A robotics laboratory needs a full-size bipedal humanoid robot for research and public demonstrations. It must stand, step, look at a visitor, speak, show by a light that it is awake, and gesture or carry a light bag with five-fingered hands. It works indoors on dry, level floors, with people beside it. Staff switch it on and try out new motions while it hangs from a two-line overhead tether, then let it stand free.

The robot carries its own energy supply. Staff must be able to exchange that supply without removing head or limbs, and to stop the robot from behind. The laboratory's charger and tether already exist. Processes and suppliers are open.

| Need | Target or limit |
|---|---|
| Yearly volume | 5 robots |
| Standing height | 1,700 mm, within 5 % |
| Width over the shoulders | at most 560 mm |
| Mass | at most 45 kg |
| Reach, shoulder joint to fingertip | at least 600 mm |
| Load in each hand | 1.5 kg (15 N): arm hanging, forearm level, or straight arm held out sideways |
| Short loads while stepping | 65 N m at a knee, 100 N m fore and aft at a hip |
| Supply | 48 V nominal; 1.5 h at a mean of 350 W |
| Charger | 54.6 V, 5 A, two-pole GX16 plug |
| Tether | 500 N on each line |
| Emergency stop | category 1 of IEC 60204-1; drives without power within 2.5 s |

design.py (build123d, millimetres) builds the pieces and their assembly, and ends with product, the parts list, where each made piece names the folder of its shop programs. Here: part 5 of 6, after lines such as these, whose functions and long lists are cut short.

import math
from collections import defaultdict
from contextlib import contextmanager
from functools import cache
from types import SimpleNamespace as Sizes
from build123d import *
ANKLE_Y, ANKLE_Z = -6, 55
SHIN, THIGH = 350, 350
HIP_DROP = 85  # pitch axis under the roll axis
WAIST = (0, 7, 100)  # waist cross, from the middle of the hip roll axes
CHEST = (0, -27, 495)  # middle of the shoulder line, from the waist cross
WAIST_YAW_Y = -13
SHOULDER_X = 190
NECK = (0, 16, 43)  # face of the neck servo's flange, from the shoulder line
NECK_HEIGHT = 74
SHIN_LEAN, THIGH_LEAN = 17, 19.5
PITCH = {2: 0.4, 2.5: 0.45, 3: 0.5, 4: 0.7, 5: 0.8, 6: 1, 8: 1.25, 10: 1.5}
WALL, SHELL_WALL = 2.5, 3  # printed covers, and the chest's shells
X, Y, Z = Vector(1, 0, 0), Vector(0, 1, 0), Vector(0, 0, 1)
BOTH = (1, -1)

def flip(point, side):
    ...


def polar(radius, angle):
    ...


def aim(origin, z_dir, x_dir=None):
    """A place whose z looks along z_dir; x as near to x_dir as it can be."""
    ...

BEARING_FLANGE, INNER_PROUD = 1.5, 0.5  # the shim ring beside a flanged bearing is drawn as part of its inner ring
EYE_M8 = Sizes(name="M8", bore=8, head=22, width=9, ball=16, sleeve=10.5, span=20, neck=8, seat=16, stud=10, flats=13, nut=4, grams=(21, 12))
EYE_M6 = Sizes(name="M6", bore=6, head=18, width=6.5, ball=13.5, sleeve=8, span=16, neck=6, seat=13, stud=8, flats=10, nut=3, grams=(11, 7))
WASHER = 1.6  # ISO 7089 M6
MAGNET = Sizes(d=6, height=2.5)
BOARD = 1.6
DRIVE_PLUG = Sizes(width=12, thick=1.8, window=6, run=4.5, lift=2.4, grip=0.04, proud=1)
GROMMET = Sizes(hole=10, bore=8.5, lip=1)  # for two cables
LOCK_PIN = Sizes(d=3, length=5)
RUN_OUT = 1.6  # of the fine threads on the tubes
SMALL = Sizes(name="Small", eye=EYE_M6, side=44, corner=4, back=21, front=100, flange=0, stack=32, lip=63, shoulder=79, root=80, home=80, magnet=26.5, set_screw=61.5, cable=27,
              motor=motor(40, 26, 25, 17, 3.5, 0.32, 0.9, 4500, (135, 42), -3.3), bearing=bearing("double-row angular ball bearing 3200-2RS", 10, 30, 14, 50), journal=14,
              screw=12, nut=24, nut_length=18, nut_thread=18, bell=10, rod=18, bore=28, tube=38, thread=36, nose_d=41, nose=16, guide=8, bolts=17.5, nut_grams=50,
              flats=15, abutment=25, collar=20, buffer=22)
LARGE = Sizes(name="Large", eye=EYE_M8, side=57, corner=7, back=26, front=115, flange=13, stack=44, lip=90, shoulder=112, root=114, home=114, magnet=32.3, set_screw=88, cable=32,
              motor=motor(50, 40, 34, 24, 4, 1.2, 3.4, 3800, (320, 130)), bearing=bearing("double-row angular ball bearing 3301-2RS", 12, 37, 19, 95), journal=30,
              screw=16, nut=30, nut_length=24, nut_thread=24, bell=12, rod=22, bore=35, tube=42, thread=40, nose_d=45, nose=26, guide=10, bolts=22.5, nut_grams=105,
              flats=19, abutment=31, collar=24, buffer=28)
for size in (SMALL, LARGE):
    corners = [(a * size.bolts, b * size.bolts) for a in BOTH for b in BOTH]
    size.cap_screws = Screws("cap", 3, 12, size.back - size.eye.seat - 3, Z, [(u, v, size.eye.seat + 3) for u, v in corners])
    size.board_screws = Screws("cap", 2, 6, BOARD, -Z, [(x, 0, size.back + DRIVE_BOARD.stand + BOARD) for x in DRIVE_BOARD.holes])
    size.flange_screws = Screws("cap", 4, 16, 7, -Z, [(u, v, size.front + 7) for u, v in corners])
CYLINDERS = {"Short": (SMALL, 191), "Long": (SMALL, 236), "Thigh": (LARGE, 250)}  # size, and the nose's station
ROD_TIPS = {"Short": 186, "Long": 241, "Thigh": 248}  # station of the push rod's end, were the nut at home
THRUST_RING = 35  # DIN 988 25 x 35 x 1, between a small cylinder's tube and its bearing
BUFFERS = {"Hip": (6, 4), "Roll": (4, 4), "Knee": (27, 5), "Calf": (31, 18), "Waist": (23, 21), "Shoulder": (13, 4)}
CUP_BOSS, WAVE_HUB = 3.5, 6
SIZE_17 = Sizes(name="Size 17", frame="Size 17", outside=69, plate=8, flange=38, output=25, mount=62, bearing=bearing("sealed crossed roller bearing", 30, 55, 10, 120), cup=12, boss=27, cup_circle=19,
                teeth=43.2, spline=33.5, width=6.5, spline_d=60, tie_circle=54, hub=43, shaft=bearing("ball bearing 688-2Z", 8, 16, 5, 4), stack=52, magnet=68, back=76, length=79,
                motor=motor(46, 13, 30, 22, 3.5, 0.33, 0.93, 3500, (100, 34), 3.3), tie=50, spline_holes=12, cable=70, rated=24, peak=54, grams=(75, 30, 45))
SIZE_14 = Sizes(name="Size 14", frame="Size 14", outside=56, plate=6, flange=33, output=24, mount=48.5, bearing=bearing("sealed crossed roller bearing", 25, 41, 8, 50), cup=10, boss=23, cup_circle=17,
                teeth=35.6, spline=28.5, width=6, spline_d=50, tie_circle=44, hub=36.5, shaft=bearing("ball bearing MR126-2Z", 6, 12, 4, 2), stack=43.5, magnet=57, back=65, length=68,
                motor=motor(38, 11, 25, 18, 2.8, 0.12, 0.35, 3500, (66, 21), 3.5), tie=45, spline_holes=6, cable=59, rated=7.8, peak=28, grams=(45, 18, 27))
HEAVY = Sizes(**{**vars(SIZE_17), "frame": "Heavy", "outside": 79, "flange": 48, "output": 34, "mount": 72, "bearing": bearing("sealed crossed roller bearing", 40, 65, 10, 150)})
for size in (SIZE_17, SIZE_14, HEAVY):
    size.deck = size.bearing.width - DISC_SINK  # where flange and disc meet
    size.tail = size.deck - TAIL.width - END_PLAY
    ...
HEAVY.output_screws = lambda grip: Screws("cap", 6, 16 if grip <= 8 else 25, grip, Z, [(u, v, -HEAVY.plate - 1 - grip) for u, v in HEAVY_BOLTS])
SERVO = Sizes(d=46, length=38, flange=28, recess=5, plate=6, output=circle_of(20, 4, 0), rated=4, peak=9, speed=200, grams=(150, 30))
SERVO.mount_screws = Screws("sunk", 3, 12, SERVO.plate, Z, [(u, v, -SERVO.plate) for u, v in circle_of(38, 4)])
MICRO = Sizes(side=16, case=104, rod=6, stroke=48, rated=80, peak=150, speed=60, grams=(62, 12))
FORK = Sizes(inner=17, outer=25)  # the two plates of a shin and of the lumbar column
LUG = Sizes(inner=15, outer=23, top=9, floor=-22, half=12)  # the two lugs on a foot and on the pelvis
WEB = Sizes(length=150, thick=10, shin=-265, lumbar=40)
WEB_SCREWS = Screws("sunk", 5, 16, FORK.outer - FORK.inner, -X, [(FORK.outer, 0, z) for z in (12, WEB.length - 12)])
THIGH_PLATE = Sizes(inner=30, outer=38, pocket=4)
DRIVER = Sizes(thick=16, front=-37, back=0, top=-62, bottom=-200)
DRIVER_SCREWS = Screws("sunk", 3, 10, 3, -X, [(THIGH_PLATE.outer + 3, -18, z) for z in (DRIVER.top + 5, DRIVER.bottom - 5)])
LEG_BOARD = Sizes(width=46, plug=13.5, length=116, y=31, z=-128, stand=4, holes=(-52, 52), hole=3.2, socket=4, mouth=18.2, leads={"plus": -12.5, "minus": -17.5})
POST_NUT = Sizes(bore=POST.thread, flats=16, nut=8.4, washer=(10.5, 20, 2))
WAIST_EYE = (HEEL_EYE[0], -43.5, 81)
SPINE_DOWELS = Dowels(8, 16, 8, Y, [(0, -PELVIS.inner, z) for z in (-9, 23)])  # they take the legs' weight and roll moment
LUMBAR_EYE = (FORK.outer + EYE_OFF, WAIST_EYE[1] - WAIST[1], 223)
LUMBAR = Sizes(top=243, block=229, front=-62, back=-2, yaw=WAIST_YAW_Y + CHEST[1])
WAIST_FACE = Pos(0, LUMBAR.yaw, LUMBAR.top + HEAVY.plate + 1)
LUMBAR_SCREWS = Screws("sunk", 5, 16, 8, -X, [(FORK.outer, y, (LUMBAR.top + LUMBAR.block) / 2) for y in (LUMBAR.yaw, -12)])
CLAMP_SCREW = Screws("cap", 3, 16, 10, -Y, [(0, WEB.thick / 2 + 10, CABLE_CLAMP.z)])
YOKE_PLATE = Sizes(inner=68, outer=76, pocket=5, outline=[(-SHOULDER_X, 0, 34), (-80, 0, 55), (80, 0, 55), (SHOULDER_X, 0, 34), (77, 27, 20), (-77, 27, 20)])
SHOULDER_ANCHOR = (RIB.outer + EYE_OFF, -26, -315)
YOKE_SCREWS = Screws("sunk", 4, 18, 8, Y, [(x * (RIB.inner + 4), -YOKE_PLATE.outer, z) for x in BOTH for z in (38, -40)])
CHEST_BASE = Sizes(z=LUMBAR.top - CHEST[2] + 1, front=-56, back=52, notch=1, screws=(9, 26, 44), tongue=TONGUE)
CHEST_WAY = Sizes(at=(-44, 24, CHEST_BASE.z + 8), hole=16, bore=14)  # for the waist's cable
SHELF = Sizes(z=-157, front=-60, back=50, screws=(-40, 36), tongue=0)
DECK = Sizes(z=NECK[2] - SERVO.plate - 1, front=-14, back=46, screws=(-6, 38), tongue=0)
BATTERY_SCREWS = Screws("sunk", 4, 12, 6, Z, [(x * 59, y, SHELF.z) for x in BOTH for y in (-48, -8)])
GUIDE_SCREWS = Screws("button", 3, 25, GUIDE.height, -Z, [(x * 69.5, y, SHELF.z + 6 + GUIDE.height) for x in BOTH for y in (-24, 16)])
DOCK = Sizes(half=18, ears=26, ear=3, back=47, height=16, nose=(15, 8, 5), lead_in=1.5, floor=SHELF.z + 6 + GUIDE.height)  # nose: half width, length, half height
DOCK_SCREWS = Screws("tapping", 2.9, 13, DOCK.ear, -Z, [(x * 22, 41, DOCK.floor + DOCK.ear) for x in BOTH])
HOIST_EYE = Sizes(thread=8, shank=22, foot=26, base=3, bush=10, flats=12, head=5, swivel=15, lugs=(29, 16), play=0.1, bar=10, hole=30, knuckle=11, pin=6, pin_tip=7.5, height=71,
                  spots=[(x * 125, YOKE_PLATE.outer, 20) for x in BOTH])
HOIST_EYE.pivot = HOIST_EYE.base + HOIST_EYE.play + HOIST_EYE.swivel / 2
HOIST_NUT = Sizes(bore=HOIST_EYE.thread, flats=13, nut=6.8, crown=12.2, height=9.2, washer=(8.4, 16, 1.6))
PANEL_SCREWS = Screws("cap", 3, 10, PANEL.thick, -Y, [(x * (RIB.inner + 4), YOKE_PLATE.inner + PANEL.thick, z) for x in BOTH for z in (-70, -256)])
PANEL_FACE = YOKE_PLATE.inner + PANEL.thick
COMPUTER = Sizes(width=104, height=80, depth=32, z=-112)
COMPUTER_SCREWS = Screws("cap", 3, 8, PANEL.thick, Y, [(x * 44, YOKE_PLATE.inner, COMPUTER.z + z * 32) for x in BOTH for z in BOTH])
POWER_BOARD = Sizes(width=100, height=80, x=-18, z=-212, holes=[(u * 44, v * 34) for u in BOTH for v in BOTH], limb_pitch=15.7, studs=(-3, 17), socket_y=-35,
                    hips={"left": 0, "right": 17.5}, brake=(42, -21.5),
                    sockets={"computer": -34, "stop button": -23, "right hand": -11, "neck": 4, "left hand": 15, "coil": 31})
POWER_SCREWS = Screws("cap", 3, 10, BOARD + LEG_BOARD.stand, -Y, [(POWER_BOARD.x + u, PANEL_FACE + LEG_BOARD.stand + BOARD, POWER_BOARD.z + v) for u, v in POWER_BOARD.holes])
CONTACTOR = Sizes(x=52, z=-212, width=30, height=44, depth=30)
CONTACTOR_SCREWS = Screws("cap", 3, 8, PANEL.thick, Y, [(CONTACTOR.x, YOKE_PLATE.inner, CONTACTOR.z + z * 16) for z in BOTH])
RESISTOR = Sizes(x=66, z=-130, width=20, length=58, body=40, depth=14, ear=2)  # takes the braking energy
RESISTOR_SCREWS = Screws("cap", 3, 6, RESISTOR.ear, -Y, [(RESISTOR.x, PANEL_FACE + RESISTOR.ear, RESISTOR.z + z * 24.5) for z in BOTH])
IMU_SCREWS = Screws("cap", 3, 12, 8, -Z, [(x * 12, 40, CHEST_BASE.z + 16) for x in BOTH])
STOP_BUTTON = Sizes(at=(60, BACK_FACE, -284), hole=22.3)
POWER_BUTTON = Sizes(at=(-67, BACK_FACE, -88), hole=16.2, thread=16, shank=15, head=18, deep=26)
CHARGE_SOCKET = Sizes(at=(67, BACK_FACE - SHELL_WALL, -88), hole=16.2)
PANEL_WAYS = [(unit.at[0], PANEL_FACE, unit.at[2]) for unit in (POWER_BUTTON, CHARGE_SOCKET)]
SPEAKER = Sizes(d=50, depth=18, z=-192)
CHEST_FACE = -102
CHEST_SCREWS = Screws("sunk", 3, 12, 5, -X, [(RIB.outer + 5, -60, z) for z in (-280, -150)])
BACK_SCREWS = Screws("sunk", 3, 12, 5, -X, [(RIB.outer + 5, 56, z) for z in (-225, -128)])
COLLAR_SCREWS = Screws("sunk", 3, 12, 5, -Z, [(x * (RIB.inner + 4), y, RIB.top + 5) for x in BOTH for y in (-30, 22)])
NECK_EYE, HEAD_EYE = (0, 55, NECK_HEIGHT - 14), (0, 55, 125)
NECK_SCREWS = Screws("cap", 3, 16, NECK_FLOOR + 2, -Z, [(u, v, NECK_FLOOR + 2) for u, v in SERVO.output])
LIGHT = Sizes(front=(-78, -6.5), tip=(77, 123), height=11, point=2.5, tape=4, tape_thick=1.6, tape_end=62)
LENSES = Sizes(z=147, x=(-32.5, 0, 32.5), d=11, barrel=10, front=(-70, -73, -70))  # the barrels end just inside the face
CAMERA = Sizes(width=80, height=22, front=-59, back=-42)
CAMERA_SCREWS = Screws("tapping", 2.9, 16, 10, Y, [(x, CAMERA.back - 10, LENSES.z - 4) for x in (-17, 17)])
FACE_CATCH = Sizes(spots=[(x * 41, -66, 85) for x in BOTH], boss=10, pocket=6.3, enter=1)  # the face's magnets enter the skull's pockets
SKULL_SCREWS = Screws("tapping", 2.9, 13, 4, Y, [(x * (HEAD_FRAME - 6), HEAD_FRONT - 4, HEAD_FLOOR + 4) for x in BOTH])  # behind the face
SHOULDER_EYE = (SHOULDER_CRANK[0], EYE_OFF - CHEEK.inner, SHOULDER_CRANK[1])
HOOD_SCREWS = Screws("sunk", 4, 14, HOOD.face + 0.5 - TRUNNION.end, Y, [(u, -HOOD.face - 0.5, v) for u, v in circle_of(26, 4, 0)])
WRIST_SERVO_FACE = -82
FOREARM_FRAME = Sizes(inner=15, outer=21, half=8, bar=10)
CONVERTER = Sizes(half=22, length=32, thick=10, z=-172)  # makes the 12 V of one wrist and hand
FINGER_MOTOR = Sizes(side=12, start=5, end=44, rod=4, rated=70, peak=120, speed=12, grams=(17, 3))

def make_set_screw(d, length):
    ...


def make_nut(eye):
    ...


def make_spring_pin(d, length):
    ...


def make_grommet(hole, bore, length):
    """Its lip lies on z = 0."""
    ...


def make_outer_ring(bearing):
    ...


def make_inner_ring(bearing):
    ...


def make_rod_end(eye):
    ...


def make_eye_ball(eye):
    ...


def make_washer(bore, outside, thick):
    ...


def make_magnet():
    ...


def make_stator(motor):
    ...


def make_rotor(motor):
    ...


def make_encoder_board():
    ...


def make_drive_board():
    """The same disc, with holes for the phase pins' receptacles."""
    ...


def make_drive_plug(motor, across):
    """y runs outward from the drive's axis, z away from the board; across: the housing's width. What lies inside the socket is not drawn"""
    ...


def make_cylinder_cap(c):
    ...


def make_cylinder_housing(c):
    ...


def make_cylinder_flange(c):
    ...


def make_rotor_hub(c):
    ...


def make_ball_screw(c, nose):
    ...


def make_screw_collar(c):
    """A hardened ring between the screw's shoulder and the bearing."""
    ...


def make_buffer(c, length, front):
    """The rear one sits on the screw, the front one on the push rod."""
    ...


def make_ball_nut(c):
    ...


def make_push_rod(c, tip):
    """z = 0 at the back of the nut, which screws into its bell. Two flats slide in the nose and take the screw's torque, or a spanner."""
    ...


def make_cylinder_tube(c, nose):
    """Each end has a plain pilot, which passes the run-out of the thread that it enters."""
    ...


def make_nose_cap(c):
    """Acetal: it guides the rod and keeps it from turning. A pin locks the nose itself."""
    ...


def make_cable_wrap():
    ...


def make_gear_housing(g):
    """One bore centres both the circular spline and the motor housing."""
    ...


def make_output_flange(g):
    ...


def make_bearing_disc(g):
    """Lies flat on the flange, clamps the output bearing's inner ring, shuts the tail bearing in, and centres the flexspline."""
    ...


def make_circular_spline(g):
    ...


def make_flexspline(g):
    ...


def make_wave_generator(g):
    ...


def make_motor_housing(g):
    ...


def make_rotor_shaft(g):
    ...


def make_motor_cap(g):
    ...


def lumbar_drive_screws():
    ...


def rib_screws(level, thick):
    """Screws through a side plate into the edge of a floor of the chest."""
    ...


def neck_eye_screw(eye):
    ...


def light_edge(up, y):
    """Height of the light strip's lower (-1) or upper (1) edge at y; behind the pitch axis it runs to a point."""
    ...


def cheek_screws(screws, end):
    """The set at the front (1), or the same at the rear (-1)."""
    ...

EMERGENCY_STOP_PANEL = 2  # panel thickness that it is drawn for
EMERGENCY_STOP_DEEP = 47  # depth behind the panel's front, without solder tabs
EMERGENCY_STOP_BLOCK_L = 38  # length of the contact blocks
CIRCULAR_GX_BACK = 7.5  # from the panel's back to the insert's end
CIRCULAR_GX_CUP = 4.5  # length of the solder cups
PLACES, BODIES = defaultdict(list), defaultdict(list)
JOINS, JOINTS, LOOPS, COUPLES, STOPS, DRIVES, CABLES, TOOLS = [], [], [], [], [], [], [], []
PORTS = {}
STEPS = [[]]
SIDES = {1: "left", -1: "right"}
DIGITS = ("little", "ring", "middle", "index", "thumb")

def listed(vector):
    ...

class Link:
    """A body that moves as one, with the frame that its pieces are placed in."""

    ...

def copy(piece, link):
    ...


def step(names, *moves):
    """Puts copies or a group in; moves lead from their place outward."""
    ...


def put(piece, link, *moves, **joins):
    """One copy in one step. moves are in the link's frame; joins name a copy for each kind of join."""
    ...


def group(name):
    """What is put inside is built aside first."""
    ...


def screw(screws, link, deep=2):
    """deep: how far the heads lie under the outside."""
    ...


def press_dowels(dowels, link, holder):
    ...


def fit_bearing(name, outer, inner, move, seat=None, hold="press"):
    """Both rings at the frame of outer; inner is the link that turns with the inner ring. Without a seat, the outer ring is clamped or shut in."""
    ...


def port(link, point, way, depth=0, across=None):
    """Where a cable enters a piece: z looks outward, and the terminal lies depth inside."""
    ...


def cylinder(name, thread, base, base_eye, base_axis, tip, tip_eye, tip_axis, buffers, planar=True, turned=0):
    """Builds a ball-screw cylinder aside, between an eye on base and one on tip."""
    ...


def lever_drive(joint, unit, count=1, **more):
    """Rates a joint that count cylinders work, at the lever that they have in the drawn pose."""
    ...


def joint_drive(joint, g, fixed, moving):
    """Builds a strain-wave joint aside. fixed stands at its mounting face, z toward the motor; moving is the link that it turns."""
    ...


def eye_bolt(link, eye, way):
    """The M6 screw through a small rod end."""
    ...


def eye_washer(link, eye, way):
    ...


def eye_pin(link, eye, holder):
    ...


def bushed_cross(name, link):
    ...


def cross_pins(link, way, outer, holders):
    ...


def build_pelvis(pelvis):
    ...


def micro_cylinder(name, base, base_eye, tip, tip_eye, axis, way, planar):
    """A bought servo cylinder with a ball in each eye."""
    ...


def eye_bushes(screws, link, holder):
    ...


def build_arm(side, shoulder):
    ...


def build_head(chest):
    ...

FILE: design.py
def finish_head(neck, head):
    column = put("Neck", neck, Z * 40)
    screw(NECK_SCREWS, neck)
    frame = put("Head frame", head, Z * 30)
    put("Dowel 6x45", neck * aim((-22.5, 0, NECK_HEIGHT), X), -Z * 60, glue=column)
    eye_bushes(neck_eye_screw(HEAD_EYE), head, frame)
    eye_bushes(neck_eye_screw(NECK_EYE), neck, column)
    unit = micro_cylinder("neck", head, HEAD_EYE, neck, NECK_EYE, X, X, True)
    screw(neck_eye_screw(HEAD_EYE), head)
    screw(neck_eye_screw(NECK_EYE), neck)
    lever_drive("neck pitch", unit)
    skull = put("Skull", head, Z * 200)
    screw(SKULL_SCREWS, head, 30)
    put("Camera", head, Vector(0, -50, -12))
    screw(CAMERA_SCREWS, head, 30)
    with group("jaw light") as light:
        strip = put("Light strip", head)
        put("Light tape", head, glue=strip)
        STEPS[-1][-1]["in_place"] = "wound"
    step(light, head.way(Vector(0, LIGHT.front[0] - LIGHT.tip[0], LIGHT.front[1] - LIGHT.tip[1])))
    JOINS.append([strip, skull, "glue"])
    places = [head * aim(Vector(p) + Y * FACE_CATCH.enter, Y) for p in FACE_CATCH.spots]
    catches = [put("Face magnet", place, -Z * 10, glue=skull) for place in places]
    with group("face") as face:
        panel = put("Face panel", head)
        for place, catch in zip(places, catches):
            put("Face magnet", place * Pos(0, 0, -MAGNET.height), Z * 10, glue=panel, magnet=catch)
    step(face, head.way(-Y * 30))
    return unit


def build_waist(pelvis):
    spine = put("Pelvis spine", pelvis)
    eye_pin(pelvis, WAIST_EYE, spine)
    for face in (Location(), Rot(0, 0, 180)):
        press_dowels(SPINE_DOWELS, pelvis * face, spine)
    cross = pelvis.jointed("waist cross", "waist roll", WAIST, Y)
    lumbar = cross.jointed("lumbar column", "waist pitch", (0, 0, 0), X)
    chest = lumbar.jointed("chest", "waist yaw", (0, LUMBAR.yaw, CHEST[2]), Z) * Pos(0, -WAIST_YAW_Y, 0)
    step(bushed_cross("waist cross", cross), pelvis.way(Z * 30))
    cross_pins(pelvis * Pos(WAIST), Y, LUG.outer, [spine, spine])
    with group("lumbar column") as column:
        seat = chest * Pos(0, WAIST_YAW_Y, CHEST_BASE.z + 8)
        base = put("Chest base", chest)
        put("Large grommet", chest * Pos(CHEST_WAY.at), Z * 12, glue=base)
        step(joint_drive("waist yaw", HEAVY, seat, lumbar * WAIST_FACE), chest.way(Z * 20))
        screw(HEAVY.mount_screws, seat)
        put("Inertial sensor", chest, Z * 10)
        screw(IMU_SCREWS, chest)
        put("Lumbar block", lumbar, -Z * 20)
        screw(lumbar_drive_screws(), lumbar)
        plates = []
        for side in BOTH:
            plates.append(put(f"Lumbar plate {SIDES[side]}", lumbar, X * (20 * side)))
            screw(LUMBAR_SCREWS.mirrored(side), lumbar)
        put("Web", lumbar * Pos(0, 0, WEB.lumbar), Y * 30)
        for side in BOTH:
            screw(WEB_SCREWS.mirrored(side), lumbar * Pos(0, 0, WEB.lumbar))
        put("Cable clamp", lumbar, Y * 20)
        screw(CLAMP_SCREW, lumbar)
    step(column, pelvis.way(Z * 40))
    cross_pins(lumbar, X, FORK.outer, plates)
    return lumbar, chest


def fit_waist_cylinders(pelvis, lumbar):
    units = []
    for side in BOTH:
        units.append(cylinder(f"waist {SIDES[side]}", "Short", lumbar, flip(LUMBAR_EYE, side), X, pelvis, flip(WAIST_EYE, side), X, planar=False, turned=90, buffers="Waist"))
        eye_washer(lumbar, flip(LUMBAR_EYE, side), -X * side)
        step(units[-1].group, pelvis.way(Vector(0, -1, 0) * 70))
        eye_bolt(lumbar, flip(LUMBAR_EYE, side), -X * side)
        eye_bolt(pelvis, flip(WAIST_EYE, side), -X * side)
    lever_drive("waist pitch", units[0], 2)
    lever_drive("waist roll", units[1], 2, **{"with": "waist pitch"})


def hoist_eye(name, seat):
    """A swivel hoist ring through the yoke, with its bail hanging down; the seat's z looks outward."""
    swivel = seat.hinged(f"{name} swivel", (0, 0, HOIST_EYE.pivot), Z)
    bail = swivel.hinged(name, (0, 0, 0), X, angle=-90)
    for joint in JOINTS[-2:]:
        joint["slack"] = True
    step([copy("Hoist eye bolt", seat), copy("Hoist eye swivel", swivel), copy("Hoist eye", bail)], seat.way(Z * 30))
    behind = seat * aim((0, 0, YOKE_PLATE.inner - YOKE_PLATE.outer), -Z)
    put("Washer M8", behind, Z * 20)
    put("Lock nut M8", behind * Pos(0, 0, HOIST_NUT.washer[2]), Z * 20)


def shoulder_yoke(end, chest):
    face = chest * Rot(0, 0, 90 - 90 * end)
    which = "front" if end > 0 else "rear"
    with group(f"shoulder yoke {which}") as whole:
        plate = put(f"Shoulder yoke {which}", face)
        for side in BOTH:
            fit_bearing("Shoulder bearing", face * aim((side * end * SHOULDER_X, BEARING_FLANGE - YOKE_PLATE.inner, 0), -Y), Link(f"{SIDES[side]} shoulder", None), -Z * 12, plate)
        for side, spot in zip(BOTH, HOIST_EYE.spots * (end < 0)):
            hoist_eye(f"{SIDES[side]} hoist eye", chest * aim(spot, Y))
    step(whole, face.way(-Y * 20))
    screw(YOKE_SCREWS, face)


def build_chest(chest):
    for side in BOTH:
        put(f"Rib {SIDES[side]}", chest, X * (20 * side))
        screw(rib_screws(CHEST_BASE, 8).mirrored(side), chest)
    with group("battery shelf") as shelf:
        put("Battery shelf", chest)
        put("Battery guide", chest, Z * 10)
        screw(GUIDE_SCREWS, chest)
        put("Battery dock", chest, Z * 10)
        screw(DOCK_SCREWS, chest)
    step(shelf, chest.way(-Y * 130))
    neck, head = build_head(chest)
    for side in BOTH:
        screw(rib_screws(SHELF, 6).mirrored(side), chest)
        screw(rib_screws(DECK, 6).mirrored(side), chest)
    with group("back panel") as panel:
        plate = put("Back panel", chest)
        for p in PANEL_WAYS:
            put("Grommet 4", chest * aim(p, Y), Z * 8, glue=plate)
        put("Computer", chest, Y * 10)
        screw(COMPUTER_SCREWS, chest)
        put("Contactor", chest, Y * 10)
        screw(CONTACTOR_SCREWS, chest)
        put("Brake resistor", chest, Y * 10)
        screw(RESISTOR_SCREWS, chest)
        step([copy("Board spacer", chest * aim((p.X, PANEL_FACE, p.Z), Y)) for p in POWER_SCREWS.seats], chest.way(Y * 10))
        put("Power board", chest * aim((POWER_BOARD.x, PANEL_FACE + LEG_BOARD.stand, POWER_BOARD.z), Y), Z * 10)
        screw(POWER_SCREWS, chest)
    step(panel, chest.way(Y * 20))
    screw(PANEL_SCREWS, chest)
    shoulder_yoke(-1, chest)
    arms = {}
    for side in BOTH:
        shoulder, eye = chest.jointed("shoulder", "shoulder roll", (side * SHOULDER_X, 0, 0), -Y * side, side), flip(SHOULDER_EYE, side)
        unit = cylinder(f"{SIDES[side]} shoulder", "Shoulder", chest, flip(SHOULDER_ANCHOR, side), X, shoulder, eye, Y, planar=False, turned=90, buffers="Shoulder")
        eye_washer(chest, flip(SHOULDER_ANCHOR, side), -X * side)
        step(unit.group, chest.way(X * (120 * side)))
        eye_bolt(chest, flip(SHOULDER_ANCHOR, side), -X * side)
        arm = arms[side] = build_arm(side, shoulder)
        step(arm.group, chest.way(-Y * 15), chest.way(X * (120 * side)))
        put("Washer M6", arm.shoulder * aim(eye - Y * (EYE_M6.span / 2), -Y), Y * 20)
        eye_bolt(arm.shoulder, eye, -Y)
        lever_drive(f"{SIDES[side]} shoulder roll", unit)
    shoulder_yoke(1, chest)
    for side in BOTH:
        outward = arms[side].shoulder * Rot(0, 0, 90 - 90 * side)
        put("Shoulder hood", outward, X * 90)
        for end in BOTH:
            screw(cheek_screws(HOOD_SCREWS, end), outward)
    put("Battery", chest, -Y * 130)
    screw(BATTERY_SCREWS, chest)
    return arms, neck, head


def fit_chest_skin(chest):
    with group("chest shell") as front:
        shell = put("Chest shell", chest)
        plate = put("Breastplate", chest, -Y * 20, glue=shell)
        put("Speaker", chest * aim((0, CHEST_FACE, SPEAKER.z), Y), Z * 20, glue=plate)
    step(front, chest.way(-Y * 130))
    with group("back shell") as back:
        put("Back shell", chest)
        stop, power, charge = (chest * aim(unit.at, Y, Z) for unit in (STOP_BUTTON, POWER_BUTTON, CHARGE_SOCKET))
        step([copy("Stop button body", stop), copy("Stop button head", stop)], stop.way(Z * 20))  # the head latches 5 further in; here it is fixed
        put("Stop button nut", stop * Pos(0, 0, EMERGENCY_STOP_PANEL - SHELL_WALL), -Z * 20)
        put("Stop button contacts", stop, -Z * 10)
        put("Power button", power, Z * 30)
        put("Power button nut", power * Pos(0, 0, -SHELL_WALL - 2), -Z * 25)
        case, insert, pins = step([copy(f"Charge socket {part}", charge) for part in ("shell", "insert", "pins")], charge.way(-Z * 15))
        JOINS.extend([[insert, case, "glue"], [pins, insert, "glue"]])  # they come fixed from the socket's maker
        put("Charge socket nut", charge * Pos(0, 0, SHELL_WALL - 2), Z * 12)
    step(back, chest.way(Y * 150))
    for side in BOTH:
        screw(CHEST_SCREWS.mirrored(side), chest, 70)
        screw(BACK_SCREWS.mirrored(side), chest, 70)
    put("Collar", chest, Z * 12, -Y * 150)
    screw(COLLAR_SCREWS, chest)


# ================================================================ Cables

WAYS = {
    "battery": (7, "black", [("chest", -62, 39, -123), ("chest", -104, 38, -149), ("chest", -106, 63, -181), ("chest", -89, 78, -192)]),
    "contactor in": (5, "red", []),
    "contactor out": (5, "red", []),
    "coil": (3, "black", [("chest", 24, 101, -171), ("chest", 47, 94, -171)]),
    "brake resistor": (4, "black", [("chest", 30, 101, -188), ("chest", 51, 104, -180), ("chest", 65, 90, -170)]),
    "stop button": (3, "black", [("chest", -38, 100, -189), ("chest", -24, 98, -234), ("chest", 7, 93, -271), ("chest", 28, 77, -282)]),
    "power button": (2.5, "black", [("chest", -66, 71, -88), ("chest", -60, 50, -88)]),
    "charge": (4, "black", [("chest", 66, 88, -88), ("chest", 68, 71, -88), ("chest", 60, 50, -88)]),
    "right hand bus": (1.5, "white", [("chest", -26.5, 93, -171)]),
    "neck bus": (1.5, "white", [("chest", -15, 94.5, -171)]),
    "left hand bus": (1.5, "white", [("chest", -4, 94.5, -171)]),
    "computer": (2.5, "black", [("chest", -48, 95, -171)]),
    "bus 1": (2, "white", [("chest", -26.5, 103.5, -189.5), ("chest", -47, 103, -241.5)]),
    "bus 2": (2, "white", [("chest", -18.5, 103, -189.5), ("chest", -32, 103.5, -241)]),
    "bus 3": (2, "white", [("chest", -9.5, 102.5, -189.5), ("chest", -17, 104, -240.5)]),
    "bus 4": (2, "white", [("chest", -2.5, 103.5, -189.5), ("chest", -2.5, 103.5, -241)]),
    "bus 5": (2, "white", [("chest", 4, 101, -190.5), ("chest", 12, 104.5, -240.5)]),
    "bus 6": (2, "white", [("chest", -38, 102, -175), ("chest", -65, 99, -205)]),
    "bus 7": (2, "white", [("chest", -33, 103, -185), ("chest", -64, 100, -223)]),
    "inertial sensor": (3, "black", [("chest", 36, 63, -173), ("chest", 29, 54, -183), ("chest", 6, 42, -212)]),
    "speaker": (2.5, "black", [("chest", 48, 70, -166), ("chest", 51, 40, -173), ("chest", 47, -28, -180), ("chest", 20, -60, -190)]),
    "camera": (3, "black", [("chest", 29, 68, -170), ("chest", 26, 51, -145), ("chest", 18, 57, -61), ("chest", 4, 51, 15), ("neck", 1, 32, 3), ("neck", 6, 16, 34),
        ("head", 11, -15, -3), ("head", 14, -23, 30), ("head", 30, -17, 99), ("head", 36, -24, 133)]),
    "light tape": (2.5, "black", [("chest", 23, 62, -170), ("chest", 19, 52, -143), ("chest", 13, 55, -60), ("chest", 0, 44, 15), ("neck", -1, 29, 10), ("neck", 3, 9, 35),
        ("head", 7, -20, -6), ("head", 8, -24, 32), ("head", 11, -44, 36), ("head", 12, -55, 17)]),
    "neck cylinder": (2.5, "black", [("chest", -9, 106, -166), ("chest", 9, 92, -157), ("chest", -11, 58, -154), ("chest", -9, 54, -59), ("chest", -2, 50, 15),
        ("neck", -2, 33, 2), ("neck", 8, 32, 45), ("head", 23, 43, 10), ("head", 31, 51, 50), ("head", 23, 54, 69)]),
    "neck servo": (4, "black", [("chest", -11, 75, -291), ("chest", -7, 48, -283), ("chest", -19, 62, -234), ("chest", -35, 56, -140), ("chest", -48, 50, -27),
        ("chest", -44, 25, 2)]),
    "waist yaw": (4, "black", [("chest", -27, 66, -287), ("chest", -43, 32, -277), ("chest", -47, 24, -245), ("chest", -35, 37, -206), ("chest", -11, 39, -180)]),
    "waist left": (4, "black", [("chest", 16, 42, -180), ("chest", 50, 18, -205), ("chest", 57, -27, -236), ("chest", 47, -63, -264), ("chest", 33, -65, -286)]),
    "waist right": (4, "black", [("chest", 21, -70, -302), ("chest", -19, -69, -301)]),
    "left leg": (6, "black", [("chest", 2, 76, -286), ("lumbar", 10, 21, 166), ("lumbar", 12, 9, 104), ("lumbar", 12, 9, 96), ("lumbar", 12, 9, 84),
        ("lumbar", 12, 9, 76), ("lumbar", 13, 16, 39), ("pelvis", 21, 33, 103), ("pelvis", 26, 37, 40), ("pelvis", 29, 39, -15), ("yoke", -48, 39, 25),
        ("thigh", -48, 41, -30)]),
    "left hip yaw": (4, "black", [("chest", -93, 79, -224), ("chest", -91, 81, -262), ("chest", -62, 87, -284), ("chest", -22, 82, -298), ("chest", -4, 62, -314), ("lumbar", 3, 20, 160), ("lumbar", 6, 8, 104), ("lumbar", 6, 8, 96), ("lumbar", 6, 8, 84),
        ("lumbar", 6, 8, 76), ("lumbar", 5, 14, 38), ("pelvis", 15, 27, 111), ("pelvis", 20, 12, 77), ("pelvis", 29, -22, 55)]),
    "left arm": (4, "black", [("chest", 23, 77, -286), ("chest", 68, 61, -303), ("chest", 91, 31, -296)]),
    "left hand": (2.5, "black", [("chest", 5, 96, -171), ("chest", 18, 88, -162), ("chest", 19, 61, -153), ("chest", 49, 46, -109), ("chest", 78, 38, -94),
        ("chest", 116, 44, -77), ("shoulder", -44, 50, -51), ("arm", -20, 32, -61), ("arm", -31, -5, -111), ("arm", -17, -30, -165), ("elbow", -7, -33, 29),
        ("elbow", 1, -36, -5), ("fork", 5, -35, -55), ("fork", 0, -30, -88), ("forearm", 0, -23, -124), ("forearm", 0, -8, -154)]),
    "right leg": (6, "black", [("chest", 34, 77, -287), ("lumbar", 14, 21, 167), ("lumbar", 12, 9, 104), ("lumbar", 12, 9, 96), ("lumbar", 12, 9, 84),
        ("lumbar", 12, 9, 76), ("lumbar", 12, 15, 38), ("pelvis", 20, 34, 102), ("pelvis", 27, 41, 36), ("pelvis", 32, 41, -15), ("yoke", -46, 40, 25),
        ("thigh", -48, 41, -30)]),
    "right hip yaw": (4, "black", [("chest", 91, 80, -241), ("chest", 84, 79, -265), ("chest", 58, 82, -291), ("chest", 30, 67, -312), ("lumbar", 7, 20, 160),
        ("lumbar", 6, 8, 104), ("lumbar", 6, 8, 96), ("lumbar", 6, 8, 84), ("lumbar", 6, 8, 76), ("lumbar", 7, 13, 36), ("pelvis", 16, 26, 108), ("pelvis", 19, 32, 75),
        ("pelvis", 31, 29, 53)]),
    "right arm": (4, "black", [("chest", 57, 77, -285), ("chest", 73, 62, -299), ("chest", 90, 33, -296)]),
    "right hand": (2.5, "black", [("chest", 34, 96, -170), ("chest", 44, 88, -160), ("chest", 41, 56, -153), ("chest", 51, 44, -111), ("chest", 78, 39, -93),
        ("chest", 116, 44, -76), ("shoulder", -43, 49, -52), ("arm", -20, 32, -61), ("arm", -31, -5, -111), ("arm", -17, -30, -164), ("elbow", -8, -33, 29),
        ("elbow", 1, -36, -5), ("fork", 5, -34, -55), ("fork", 1, -30, -88), ("forearm", 0, -23, -124), ("forearm", 0, -8, -154)]),
    "hip roll": (3, "black", [("pelvis", 33, -27.5, 45), ("pelvis", 34.5, -50, 44), ("pelvis", 63.5, -56.5, 40), ("pelvis", 82, -66.5, 41), ("pelvis", 97.5, -77, 41)]),
    "thigh link": (6, "black", [("thigh", 41, 54, -224), ("thigh", -1, 68, -242), ("thigh", -42, 54, -223)]),
    "driver plus": (3, "red", []),
    "driver minus": (3, "black", []),
    "hip driver bus": (1.5, "white", [("thigh", 53.5, 16, -170)]),
    "calf left": (4, "black", [("thigh", 46, 84, -150), ("thigh", 31, 70, -241), ("thigh", 11, 54, -314), ("shin", 5, 58, -16), ("shin", -9, 54, -58)]),
    "knee driver bus": (1.5, "white", [("thigh", -53.5, 16.5, -86.5)]),
    "calf right": (4, "black", [("thigh", -46, 84, -150), ("thigh", -32, 71, -241), ("thigh", -10, 50, -315), ("shin", -4, 52, -14), ("shin", 9, 43, -59)]),
    "hip phase 1": (2.2, "yellow", [("thigh", 46, -51, -95), ("thigh", 38, -63, -134), ("thigh", 12, -65, -155), ("thigh", -22, -49, -153), ("thigh", -26, -10, -135),
        ("thigh", -10, 5, -80), ("thigh", -4, -4, -42)]),
    "knee phase 1": (2.2, "yellow", [("thigh", -45, -52, -96), ("thigh", -35, -59, -139), ("thigh", -26, -41, -172), ("thigh", -21, -11, -168), ("thigh", -15, -6, -116),
        ("thigh", -5, -10, -76)]),
    "hip phase 2": (2.2, "red", [("thigh", 47, -51, -100), ("thigh", 39, -61, -138), ("thigh", 12, -64, -160), ("thigh", -23, -47, -159), ("thigh", -24, -8, -136),
        ("thigh", -5, -2, -80), ("thigh", -1, -5, -41)]),
    "knee phase 2": (2.2, "red", [("thigh", -43, -51, -101), ("thigh", -36, -52, -145), ("thigh", -27, -41, -177), ("thigh", -24, -10, -172), ("thigh", -13, -3, -114),
        ("thigh", -9, -6, -75)]),
    "hip phase 3": (2.2, "black", [("thigh", 46, -49, -104), ("thigh", 39, -57, -141), ("thigh", 12, -63, -164), ("thigh", -21, -48, -163), ("thigh", -22, -10, -140),
        ("thigh", -3, 6, -81), ("thigh", -9, 2, -49)]),
    "knee phase 3": (2.2, "black", [("thigh", -45, -50, -104), ("thigh", -38, -59, -146), ("thigh", -27, -42, -182), ("thigh", -20, -8, -176), ("thigh", -9, -5, -117),
        ("thigh", -1, -8, -77)]),
    "hip encoder": (2, "white", [("thigh", 43, -53, -166), ("thigh", 21, -63, -196), ("thigh", -16, -56, -196), ("thigh", -28, -32, -189), ("thigh", -3, -2, -152),
        ("thigh", 7, -1, -82), ("thigh", 4, -3, -43)]),
    "knee encoder": (2, "white", [("thigh", -43, -54, -166), ("thigh", -29, -48, -207), ("thigh", -20, -8, -201), ("thigh", -4, -4, -122), ("thigh", 2, -8, -77)]),
    "shoulder pitch": (4, "black", [("chest", 95, 22, -271), ("chest", 99, 28, -199), ("chest", 109, 33, -118), ("chest", 133, 44, -81), ("shoulder", -45, 38, -50)]),
    "arm twist": (4, "black", [("shoulder", -33, 40, -53), ("arm", -33, 31, -60), ("arm", -39, 12, -89), ("arm", -41, 2, -113)]),
    "elbow": (4, "black", [("arm", -41, -2, -130), ("arm", -37, -14, -154), ("elbow", -29, -26, 55), ("elbow", -26, -32, 32)]),
    "forearm twist": (4, "black", [("elbow", -27, -50, 9), ("elbow", -29, -53, -25), ("fork", -27, -33, -50)]),
    "wrist": (2.5, "black", [("forearm", -7, -8, -179), ("forearm", -2, -17, -170)]),
    "wrist link": (2.5, "black", []),
    "fingers": (1.8, "black", [("forearm", 5, -13, -202), ("forearm", -2, 11, -236), ("hand", -16, 14, 8), ("hand", -19, -5, -20), ("hand", -33, -10, -27)]),
    "thumb": (1.4, "black", [("forearm", -2, -23, -214), ("forearm", -5, -30, -251), ("hand", -18, -32, 2), ("hand", -24, -32, -16)]),
    "ring finger": (1.2, "black", [("hand", -20.5, -10, -22)]),
    "middle finger": (1.2, "black", [("hand", 0, -10, -22)]),
    "index finger": (1.2, "black", [("hand", 20, -10, -21.5)]),
}


def cable(name, start, end, links, side=1, seats=((0, 0), (0, 0))):
    """Lays one cable from port to port along its way; seats: where it lies in each port."""
    diameter, colour, way = WAYS[name]
    first, last = ([p.link * Pos(*seat, -p.depth), *[p.link * Pos(*seat, 0)] * bool(p.depth)] for p, seat in zip((start, end), seats))
    stops = [*first, *(links[key] * Pos(side * x, y, z) for key, x, y, z in way), *reversed(last)]
    points = [stop.point(0, 0, 0) for stop in stops]
    runs = [(b - a).normalized() for a, b in zip(points, points[1:])]
    turns = [(a + b).normalized() for a, b in zip(runs, runs[1:])][len(first) - 1:len(first) - 1 + len(way)]
    ways = [*[start.link.way(Z)] * len(first), *turns, *[-end.link.way(Z)] * len(last)]
    CABLES.append({"d": diameter, "finish": f"{colour} plastic", "through": [[stop.name, listed(p), listed(w)] for stop, p, w in zip(stops, points, ways)]})


def beside(k):
    """The seat of one of two cables in a hole."""
    return 2.1 * k, 0


def board_port(chest, x, y, way, height):
    """A plug of the power board, in the board's own sizes."""
    return port(chest * aim((POWER_BOARD.x, PANEL_FACE + LEG_BOARD.stand + BOARD, POWER_BOARD.z), Y), (x, y, height), way)


def limb_plug(chest, k):
    """The k-th plug from the middle of the power board's lower edge."""
    return board_port(chest, k * POWER_BOARD.limb_pitch, POWER_BOARD.height / 2 + (7 if k % 2 else 6.2), Y, 5)


def small_plug(chest, name):
    return board_port(chest, POWER_BOARD.sockets[name] + 1.25, POWER_BOARD.socket_y, Z, 7.2)


def computer_plug(chest, x, out):
    return port(chest, (x, PANEL_FACE + out, COMPUTER.z - COMPUTER.height / 2), -Z)

def wire_trunk(links, neck_unit):
    chest, head, centred = links["chest"], links["head"], (0, 0)
    cable("battery", port(chest, (-DOCK.half, DOCK_SCREWS.seats[0].Y, DOCK.floor + 10), -X), board_port(chest, -POWER_BOARD.width / 2 - 0.6, -18.4, -X, 5), links)
    for name, y in zip(("contactor in", "contactor out"), POWER_BOARD.studs):
        cable(name, board_port(chest, 47, y, X, 6), board_port(chest, CONTACTOR.x - CONTACTOR.width / 2 - POWER_BOARD.x, y, -X, 6), links)
    cable("brake resistor", board_port(chest, *POWER_BOARD.brake, Z, 11), port(chest, (RESISTOR.x, PANEL_FACE + 9, RESISTOR.z - RESISTOR.body / 2), -Z), links)
    cable("coil", small_plug(chest, "coil"), port(chest, (CONTACTOR.x, PANEL_FACE + 15, CONTACTOR.z + CONTACTOR.height / 2), Z), links)
    cable("stop button", small_plug(chest, "stop button"), port(chest, Vector(STOP_BUTTON.at) - Vector(EMERGENCY_STOP_BLOCK_L / 2, EMERGENCY_STOP_DEEP - 8, 0), -X), links)
    for name, (x, y, z), deep in (("power button", POWER_BUTTON.at, POWER_BUTTON.deep), ("charge", CHARGE_SOCKET.at, CIRCULAR_GX_BACK + CIRCULAR_GX_CUP)):
        cable(name, port(chest, (x, y - deep, z), -Y), port(chest, (math.copysign(DOCK.half / 2, x), DOCK_SCREWS.seats[0].Y, DOCK.floor + DOCK.height), Z), links)
    for name in ("right hand", "neck", "left hand"):
        x = POWER_BOARD.sockets[name] - 1.25
        cable(f"{name} bus", computer_plug(chest, POWER_BOARD.x + x, 23), board_port(chest, x, POWER_BOARD.socket_y, Z, 7.2), links)
    cable("computer", small_plug(chest, "computer"), computer_plug(chest, -43, 23), links)
    for k in range(-2, 3):
        cable(f"bus {k + 3}", computer_plug(chest, POWER_BOARD.x + 5 * k + 8, 29), board_port(chest, k * POWER_BOARD.limb_pitch, POWER_BOARD.height / 2 + 2, Z, 10.2), links)
    for k, y in enumerate(POWER_BOARD.hips.values()):
        cable(f"bus {k + 6}", computer_plug(chest, POWER_BOARD.x + 5 * k - 12, 29), board_port(chest, -POWER_BOARD.width / 2 - 2, y, Z, 10.2), links)
    cable("inertial sensor", computer_plug(chest, 40, 9), port(chest, (0, 40, CHEST_BASE.z + 16), Z), links)
    cable("speaker", computer_plug(chest, 47, 6), port(chest, (8, CHEST_FACE + SPEAKER.depth, SPEAKER.z), Y), links)
    cable("camera", computer_plug(chest, 31, 15), port(head, (37, CAMERA.back, LENSES.z - 5), Y), links)
    cable("light tape", computer_plug(chest, 23, 10), port(head, (12, -67.6, light_edge(0, -67.6)), (0, 1, 0.6)), links)
    cable("neck cylinder", small_plug(chest, "neck"), port(neck_unit.barrel, (0, MICRO.side / 2, 50), Y), links)
    cable("neck servo", limb_plug(chest, 0), port(chest, (-SERVO.d / 2, NECK[1], DECK.z - 28), -X), links, 1, ((2.5, 0), centred))
    cable("waist yaw", limb_plug(chest, 0), PORTS["waist yaw"], links, 1, ((-2.5, 0), beside(-1)))
    cable("waist left", PORTS["waist yaw"], PORTS["waist left"], links, 1, (beside(1), beside(-1)))
    cable("waist right", PORTS["waist left"], PORTS["waist right"], links, 1, (beside(1), centred))


def wire_leg(side, links, leg):
    name, thigh, centred = SIDES[side], leg.thigh, (0, 0)
    links = {**links, "hip": leg.hip, "yoke": leg.yoke, "thigh": thigh, "shin": leg.shin}
    face = THIGH_PLATE.outer + LEG_BOARD.stand + BOARD

    def board_end(plate, up):
        """The through plug at the upper (1) or lower (-1) end of the board on that plate."""
        return port(thigh, (plate * (face + 5), LEG_BOARD.y + LEG_BOARD.plug, LEG_BOARD.z + up * (LEG_BOARD.length / 2 + 3.7 - 3.3 * up * plate)), Z * up)

    def driver(plate, way, z):
        """A socket in the front (-1) or rear (1) of the servo driver on that plate."""
        return port(thigh, (plate * (THIGH_PLATE.outer + 8), DRIVER_SCREWS.seats[0].Y + way * 14.5, (DRIVER.top + DRIVER.bottom) / 2 + z), Y * way, across=Z)
    cable(f"{name} leg", limb_plug(links["chest"], side), board_end(-side, 1), links, side)
    hip_plug = board_port(links["chest"], -POWER_BOARD.width / 2 - 6.2, POWER_BOARD.hips[name], -X, 3)
    cable(f"{name} hip yaw", hip_plug, PORTS[f"{name} hip yaw"], links, side, (centred, beside(-1)))
    turned = {"hip": leg.hip * Rot(0, 0, 90 - 90 * side), "pelvis": links["pelvis"] * Rot(0, 0, 90 - 90 * side)}
    cable("hip roll", PORTS[f"{name} hip yaw"], PORTS[f"{SIDES[-side]} hip roll"], turned, 1, (beside(1), centred))
    cable("thigh link", board_end(1, -1), board_end(-1, -1), links)
    for plate, motor_ in ((1, "hip"), (-1, "knee")):
        for k, (pole, x) in zip(BOTH, LEG_BOARD.leads.items()):
            lead = port(thigh, (plate * (face + 3.5), LEG_BOARD.y + x, LEG_BOARD.z + plate * LEG_BOARD.mouth), Z * plate)
            cable(f"driver {pole}", lead, driver(plate, 1, plate * (42 + 2.5 * k)), links)
        cable(f"{motor_} driver bus", port(thigh, (plate * (face + 4.3), LEG_BOARD.y - 12, LEG_BOARD.z - plate * 44.5), X * plate), driver(plate, 1, -24 * plate), links)
        for k in range(3):
            cable(f"{motor_} phase {k + 1}", driver(plate, -1, 42), PORTS[f"{name} {motor_}"], links, 1, ((4 - 4 * k, 0), polar(2, 45 + 90 * k)))
        cable(f"{motor_} encoder", driver(plate, -1, -24), PORTS[f"{name} {motor_}"], links, 1, (centred, polar(2, -45)))
        calf = port(thigh, (plate * (face + 5), LEG_BOARD.y + LEG_BOARD.width / 2 + 6.2, LEG_BOARD.z), Y)
        cable(f"calf {SIDES[plate]}", calf, PORTS[f"{name} calf {SIDES[plate]}"], links)


def wire_arm(side, links, arm):
    name, chest, centred = SIDES[side], links["chest"], (0, 0)
    links = {**links, "shoulder": arm.shoulder, "arm": arm.arm, "elbow": arm.elbow, "fork": arm.fork, "forearm": arm.forearm, "hand": arm.hand}
    chain = [PORTS[f"{name} {joint}"] for joint in ("shoulder", "shoulder pitch", "arm twist", "elbow")]
    chain.append(port(arm.fork, flip((*polar(SERVO.d / 2, 225), WRIST_SERVO_FACE + 26), side), flip((-1, -1, 0), side)))
    cable(f"{name} arm", limb_plug(chest, 2 * side), chain[0], links, side, (centred, beside(-side)))
    for k, way in enumerate(("shoulder pitch", "arm twist", "elbow", "forearm twist")):
        cable(way, chain[k], chain[k + 1], links, side, (beside(side), beside(-side * (k < 3))))

    def wrist(k, station):
        """On the inner flank of the outer (1) or inner (-1) wrist cylinder."""
        barrel = arm.wrists[k * side < 0].barrel
        inward = X * math.copysign(1, barrel.way(X).dot(arm.forearm.way(-X * (k * side))))
        return port(barrel, inward * (MICRO.side / 2) + Z * station, inward)

    def finger(k, flank):
        """On the rear end of a digit's cylinder, toward the thumb (1) or away from it (-1)."""
        barrel = arm.fingers[k]
        return port(barrel, (4.7 * math.copysign(1, barrel.way(X).dot(arm.hand.way(-Y))), 4.4 * flank * math.copysign(1, barrel.way(Y).dot(arm.hand.way(X * side))), FINGER_MOTOR.start), -Z)
    feed, outlet = (port(arm.forearm, (side * x, FOREARM_FRAME.half, CONVERTER.z + z), -Y) for x, z in ((0, 11), (-8, -11)))
    cable(f"{name} hand", small_plug(chest, f"{name} hand"), feed, links, side)
    cable("wrist", outlet, wrist(1, 22), links, side)
    cable("wrist link", wrist(1, 34), wrist(-1, 34), links, side)
    cable("fingers", wrist(-1, 46), finger(4, -1), links, side)
    cable("thumb", wrist(1, 58), finger(0, 1), links, side)
    for k, digit in zip((4, 3, 2), ("ring", "middle", "index")):
        cable(f"{digit} finger", finger(k, 1), finger(k - 1, -1), links, side)


def build_robot():
    knee = Vector(0, ANKLE_Y, ANKLE_Z) + Vector(0, *polar(SHIN, 90 + SHIN_LEAN))
    pelvis = Link("pelvis", Pos(knee + Vector(0, *polar(THIGH, 90 - THIGH_LEAN)) + Z * HIP_DROP))
    BODIES["pelvis"] = []
    lumbar, chest = build_waist(pelvis)
    fit_waist_cylinders(pelvis, lumbar)
    legs = build_pelvis(pelvis)
    arms, neck, head = build_chest(chest)
    neck_unit = finish_head(neck, head)
    fit_chest_skin(chest)
    links = {"pelvis": pelvis, "lumbar": lumbar, "chest": chest, "neck": neck, "head": head}
    wire_trunk(links, neck_unit)
    for side in BOTH:
        wire_leg(side, links, legs[side])
        wire_arm(side, links, arms[side])


def limb(side, **angles):
    """A move of one side's joints."""
    return {f"{side} {name.replace('_', ' ')}": angle for name, angle in angles.items()}


def stride(side, lift):
    return limb(side, hip_pitch=36 * lift, knee=50 * lift, ankle_pitch=14 * lift, hip_roll=6 * lift, hip_yaw=8 * lift, ankle_roll=-6 * lift)


def trunk(yaw=0, pitch=0, roll=0, look=0, nod=0):
    return {"waist yaw": yaw, "waist pitch": pitch, "waist roll": roll, "neck yaw": look, "neck pitch": nod}


def arm_pose(side, roll=0, pitch=0, twist=0, elbow=0, forearm=0, wrist=0, curl=0):
    digits = {f"{digit} curl": curl / 3 if digit == "thumb" else curl for digit in DIGITS}
    return limb(side, shoulder_roll=roll, shoulder_pitch=pitch, arm_twist=twist, elbow=elbow, forearm_twist=forearm, wrist_pitch=wrist, wrist_yaw=0, **digits)


SHOW = [
    {"light": True, "seconds": 0.2},
    {"move": {**trunk(yaw=-15, look=-25, nod=-6), **arm_pose("right", roll=35, pitch=55, twist=10, elbow=90, forearm=-45)}, "seconds": 1.1},
    {"move": limb("right", arm_twist=-15, wrist_yaw=24), "seconds": 0.4},
    {"move": limb("right", arm_twist=18, wrist_yaw=-20), "seconds": 0.4},
    {"move": {**trunk(yaw=18, pitch=10, look=35, nod=14), **arm_pose("right", roll=4, elbow=30, curl=60),
              **arm_pose("left", roll=8, pitch=35, twist=-15, elbow=55, forearm=30, wrist=14, curl=36)}, "seconds": 1.2},
    {"move": {**trunk(yaw=8, roll=-4, look=10), **stride("left", 1), **arm_pose("right", roll=4, pitch=28, elbow=60, curl=60),
              **arm_pose("left", roll=4, pitch=-20, elbow=30, curl=60)}, "seconds": 0.9},
    {"move": {**trunk(look=10), **stride("left", 0)}, "seconds": 0.5},
    {"move": {**trunk(yaw=-8, roll=4, look=10), **stride("right", 1), **arm_pose("left", roll=4, pitch=28, elbow=60, curl=60),
              **arm_pose("right", roll=4, pitch=-20, elbow=30, curl=60)}, "seconds": 0.7},
    {"move": {**trunk(), **stride("right", 0), **arm_pose("left"), **arm_pose("right")}, "seconds": 0.9},
]


# ================================================================ The list of pieces

def copies(piece, shape):
    return [place * shape for place in PLACES[piece]]


def made(name, material, finish, **more):
    return {"folder": name.lower().replace(" ", "_"), "material": material, "finish": finish, **more}


def bought(name, material=None, finish=None, grams=None, **more):
    return {"bought": name, **({"material": material, "finish": finish, "grams": round(grams, 1)} if material else {}), **more}


def thread(male, d, start, end, pitch=None, at=(0, 0)):
    return {"male": male, "d": d, "pitch": pitch or PITCH[d], "from": [*at, start], "to": [*at, end]}


def unit_threads(screws):
    mouths = [p + screws.way * screws.grip for p in screws.seats]
    return [{"male": False, "d": screws.d, "pitch": PITCH[screws.d], "from": listed(p), "to": listed(p + screws.way * (screws.length - screws.grip + 1))} for p in mouths]


def hub_thread(g):
    return {"male": False, "d": 3, "pitch": PITCH[3], "from": [g.shaft.bore / 2 + 4.5, 0, g.spline - WAVE_HUB / 2], "to": [g.shaft.bore / 2, 0, g.spline - WAVE_HUB / 2]}


def rod_threads(c, tip):
    end = tip - c.home
    return [thread(False, c.nut_thread, c.nut_length, c.nut_length + c.bell - 2, 1), thread(False, c.eye.bore, end - c.eye.stud, end)]


def tube_threads(c, nose):
    return [thread(True, c.thread, c.root + RUN_OUT, c.front + c.flange, 1), thread(True, c.thread, nose - c.nose, nose - c.guide - RUN_OUT, 1)]


def buffer(c, length, front):
    bore, outside = (c.rod, c.bore - 3) if front else (c.screw, c.buffer)
    return bought(f"urethane buffer sleeve {bore} x {outside} x {length}, 90 Shore A", "polyurethane rubber", "black rubber", 0.0012 * math.pi / 4 * (outside ** 2 - bore ** 2) * length)


def dowel(d, length):
    return bought(f"hardened dowel pin {d} m6 x {length}, steel, DIN 6325", "hardened steel", "steel", 0.00785 * math.pi / 4 * d ** 2 * length)


def hoist_ring(grams, **more):
    return bought(f"swivel hoist ring M{HOIST_EYE.thread}, 0.3 t in any direction, long bolt {HOIST_EYE.shank} for a through hole", "alloy steel", "blackened steel", grams, **more)


def drive_plug(motor, across):
    boot = (across - motor.outside) / 2 + DRIVE_PLUG.proud + 0.5
    return bought(f"keyed plug Pico-Lock 2.0, four poles, 6.5 A, on the harness: its two cables are spliced in a potted boot {boot:g} long", "nylon and polyurethane", "black plastic", 0.4 + 0.1 * boot)


def motor_name(m):
    return f"frameless torque motor {m.outside} x {m.stack}, bore {m.bore}, potted winding{' with three gilt phase pins' * bool(m.pins)}, 48 V, {m.rated} N m, {m.peak} N m peak"


if __name__ == "__main__":
    build_robot()
    assembly = Compound(children=[
        *copies("Small cylinder cap", make_cylinder_cap(SMALL)),  # Small cylinder cap
        *copies("Small motor housing", make_cylinder_housing(SMALL)),  # Small motor housing
        *copies("Small rotor hub", make_rotor_hub(SMALL)),  # Small rotor hub
        *copies("Small nose cap", make_nose_cap(SMALL)),  # Small nose cap
        *copies("Small stator", make_stator(SMALL.motor)),  # Small stator
        *copies("Small rotor", make_rotor(SMALL.motor)),  # Small rotor
        *copies("Small thrust bearing outer ring", make_outer_ring(SMALL.bearing)),  # Small thrust bearing outer ring
        *copies("Small thrust bearing inner ring", make_inner_ring(SMALL.bearing)),  # Small thrust bearing inner ring
        *copies("Large cylinder cap", make_cylinder_cap(LARGE)),  # Large cylinder cap
        *copies("Large motor housing", make_cylinder_housing(LARGE)),  # Large motor housing
        *copies("Large rotor hub", make_rotor_hub(LARGE)),  # Large rotor hub
        *copies("Large nose cap", make_nose_cap(LARGE)),  # Large nose cap
        *copies("Large stator", make_stator(LARGE.motor)),  # Large stator
        *copies("Large rotor", make_rotor(LARGE.motor)),  # Large rotor
        *copies("Large thrust bearing outer ring", make_outer_ring(LARGE.bearing)),  # Large thrust bearing outer ring
        *copies("Large thrust bearing inner ring", make_inner_ring(LARGE.bearing)),  # Large thrust bearing inner ring
        *copies("Large cylinder flange", make_cylinder_flange(LARGE)),  # Large cylinder flange
        *copies("Short ball nut", make_ball_nut(SMALL)),  # Short ball nut
        *copies("Short ball screw", make_ball_screw(*CYLINDERS["Short"])),  # Short ball screw
        *copies("Short push rod", make_push_rod(SMALL, ROD_TIPS["Short"])),  # Short push rod
        *copies("Short cylinder tube", make_cylinder_tube(*CYLINDERS["Short"])),  # Short cylinder tube
        *copies("Long ball nut", make_ball_nut(SMALL)),  # Long ball nut
        *copies("Long ball screw", make_ball_screw(*CYLINDERS["Long"])),  # Long ball screw
        *copies("Long push rod", make_push_rod(SMALL, ROD_TIPS["Long"])),  # Long push rod
        *copies("Long cylinder tube", make_cylinder_tube(*CYLINDERS["Long"])),  # Long cylinder tube
        *copies("Shoulder ball nut", make_ball_nut(SMALL)),  # Shoulder ball nut
        *copies("Shoulder ball screw", make_ball_screw(*CYLINDERS["Long"])),  # Shoulder ball screw
        *copies("Thigh ball nut", make_ball_nut(LARGE)),  # Thigh ball nut
        *copies("Thigh ball screw", make_ball_screw(*CYLINDERS["Thigh"])),  # Thigh ball screw
        *copies("Thigh push rod", make_push_rod(LARGE, ROD_TIPS["Thigh"])),  # Thigh push rod
        *copies("Thigh cylinder tube", make_cylinder_tube(*CYLINDERS["Thigh"])),  # Thigh cylinder tube
        *copies("Rod end M6", make_rod_end(EYE_M6)),  # Rod end M6
        *copies("Rod end ball M6", make_eye_ball(EYE_M6)),  # Rod end ball M6
        *copies("Rod end M8", make_rod_end(EYE_M8)),  # Rod end M8
        *copies("Rod end ball M8", make_eye_ball(EYE_M8)),  # Rod end ball M8
        *copies("Thin nut M6", make_nut(EYE_M6)),  # Thin nut M6
        *copies("Thin nut M8", make_nut(EYE_M8)),  # Thin nut M8
        *copies("Small screw collar", make_screw_collar(SMALL)),  # Small screw collar
        *copies("Large screw collar", make_screw_collar(LARGE)),  # Large screw collar
        *copies("Thrust ring", make_washer(SMALL.abutment, THRUST_RING, SMALL.root - SMALL.shoulder)),  # Thrust ring
        *copies("Knee rear buffer", make_buffer(LARGE, BUFFERS["Knee"][0], False)),  # Knee rear buffer
        *copies("Knee front buffer", make_buffer(LARGE, BUFFERS["Knee"][1], True)),  # Knee front buffer
        *copies("Calf rear buffer", make_buffer(SMALL, BUFFERS["Calf"][0], False)),  # Calf rear buffer
        *copies("Calf front buffer", make_buffer(SMALL, BUFFERS["Calf"][1], True)),  # Calf front buffer
        *copies("Waist rear buffer", make_buffer(SMALL, BUFFERS["Waist"][0], False)),  # Waist rear buffer
        *copies("Waist front buffer", make_buffer(SMALL, BUFFERS["Waist"][1], True)),  # Waist front buffer
        *copies("Hip rear buffer", make_buffer(LARGE, BUFFERS["Hip"][0], False)),  # Hip rear buffer
        *copies("Hip front buffer", make_buffer(LARGE, BUFFERS["Hip"][1], True)),  # Hip front buffer
        *copies("Roll rear buffer", make_buffer(SMALL, BUFFERS["Roll"][0], False)),  # Roll rear buffer
        *copies("Roll front buffer", make_buffer(SMALL, BUFFERS["Roll"][1], True)),  # Roll front buffer
        *copies("Shoulder rear buffer", make_buffer(SMALL, BUFFERS["Shoulder"][0], False)),  # Shoulder rear buffer
        *copies("Shoulder front buffer", make_buffer(SMALL, BUFFERS["Shoulder"][1], True)),  # Shoulder front buffer
        *copies("Lock pin", make_spring_pin(LOCK_PIN.d, LOCK_PIN.length)),  # Lock pin
        *copies("Grommet 3", make_grommet(GROMMET.hole, GROMMET.bore, 3)),  # Grommet 3
        *copies("Grommet 4", make_grommet(GROMMET.hole, GROMMET.bore, 4)),  # Grommet 4
        *copies("Large grommet", make_grommet(CHEST_WAY.hole, CHEST_WAY.bore, 8)),  # Large grommet
        *copies("Washer M6", make_washer(6.4, 12, WASHER)),  # Washer M6
        *copies("Washer M10", make_washer(*POST_NUT.washer)),  # Washer M10
        *copies("Nut M10", make_nut(POST_NUT)),  # Nut M10
        *copies("Set screw M3x5", make_set_screw(3, 5)),  # Set screw M3x5
        *copies("Encoder magnet", make_magnet()),  # Encoder magnet
        *copies("Face magnet", make_magnet()),  # Face magnet
        *copies("Cable wrap", make_cable_wrap()),  # Cable wrap
        *copies("Drive board", make_drive_board()),  # Drive board
        *copies("Small drive plug", make_drive_plug(SMALL.motor, SMALL.side)),  # Small drive plug
        *copies("Size 17 drive plug", make_drive_plug(SIZE_17.motor, SIZE_17.spline_d)),  # Size 17 drive plug
        *copies("Size 14 drive plug", make_drive_plug(SIZE_14.motor, SIZE_14.spline_d)),  # Size 14 drive plug
        *copies("Encoder board", make_encoder_board()),  # Encoder board
        *copies("Size 17 gear housing", make_gear_housing(SIZE_17)),  # Size 17 gear housing
        *copies("Size 17 output flange", make_output_flange(SIZE_17)),  # Size 17 output flange
        *copies("Size 17 bearing disc", make_bearing_disc(SIZE_17)),  # Size 17 bearing disc
        *copies("Size 17 motor housing", make_motor_housing(SIZE_17)),  # Size 17 motor housing
        *copies("Size 17 rotor shaft", make_rotor_shaft(SIZE_17)),  # Size 17 rotor shaft
        *copies("Size 17 motor cap", make_motor_cap(SIZE_17)),  # Size 17 motor cap
        *copies("Size 17 circular spline", make_circular_spline(SIZE_17)),  # Size 17 circular spline
        *copies("Size 17 flexspline", make_flexspline(SIZE_17)),  # Size 17 flexspline
        *copies("Size 17 wave generator", make_wave_generator(SIZE_17)),  # Size 17 wave generator
        *copies("Size 17 stator", make_stator(SIZE_17.motor)),  # Size 17 stator
        *copies("Size 17 rotor", make_rotor(SIZE_17.motor)),  # Size 17 rotor
        *copies("Size 17 output bearing outer ring", make_outer_ring(SIZE_17.bearing)),  # Size 17 output bearing outer ring
        *copies("Size 17 output bearing inner ring", make_inner_ring(SIZE_17.bearing)),  # Size 17 output bearing inner ring
        *copies("Size 17 shaft bearing outer ring", make_outer_ring(SIZE_17.shaft)),  # Size 17 shaft bearing outer ring
        *copies("Size 17 shaft bearing inner ring", make_inner_ring(SIZE_17.shaft)),  # Size 17 shaft bearing inner ring
        *copies("Heavy gear housing", make_gear_housing(HEAVY)),  # Heavy gear housing
        *copies("Heavy output flange", make_output_flange(HEAVY)),  # Heavy output flange
        *copies("Heavy bearing disc", make_bearing_disc(HEAVY)),  # Heavy bearing disc
        *copies("Heavy output bearing outer ring", make_outer_ring(HEAVY.bearing)),  # Heavy output bearing outer ring
        *copies("Heavy output bearing inner ring", make_inner_ring(HEAVY.bearing)),  # Heavy output bearing inner ring
        *copies("Size 14 gear housing", make_gear_housing(SIZE_14)),  # Size 14 gear housing
        *copies("Size 14 output flange", make_output_flange(SIZE_14)),  # Size 14 output flange
        *copies("Size 14 bearing disc", make_bearing_disc(SIZE_14)),  # Size 14 bearing disc
        *copies("Size 14 motor housing", make_motor_housing(SIZE_14)),  # Size 14 motor housing
        *copies("Size 14 rotor shaft", make_rotor_shaft(SIZE_14)),  # Size 14 rotor shaft
        *copies("Size 14 motor cap", make_motor_cap(SIZE_14)),  # Size 14 motor cap
        *copies("Size 14 circular spline", make_circular_spline(SIZE_14)),  # Size 14 circular spline
        *copies("Size 14 flexspline", make_flexspline(SIZE_14)),  # Size 14 flexspline
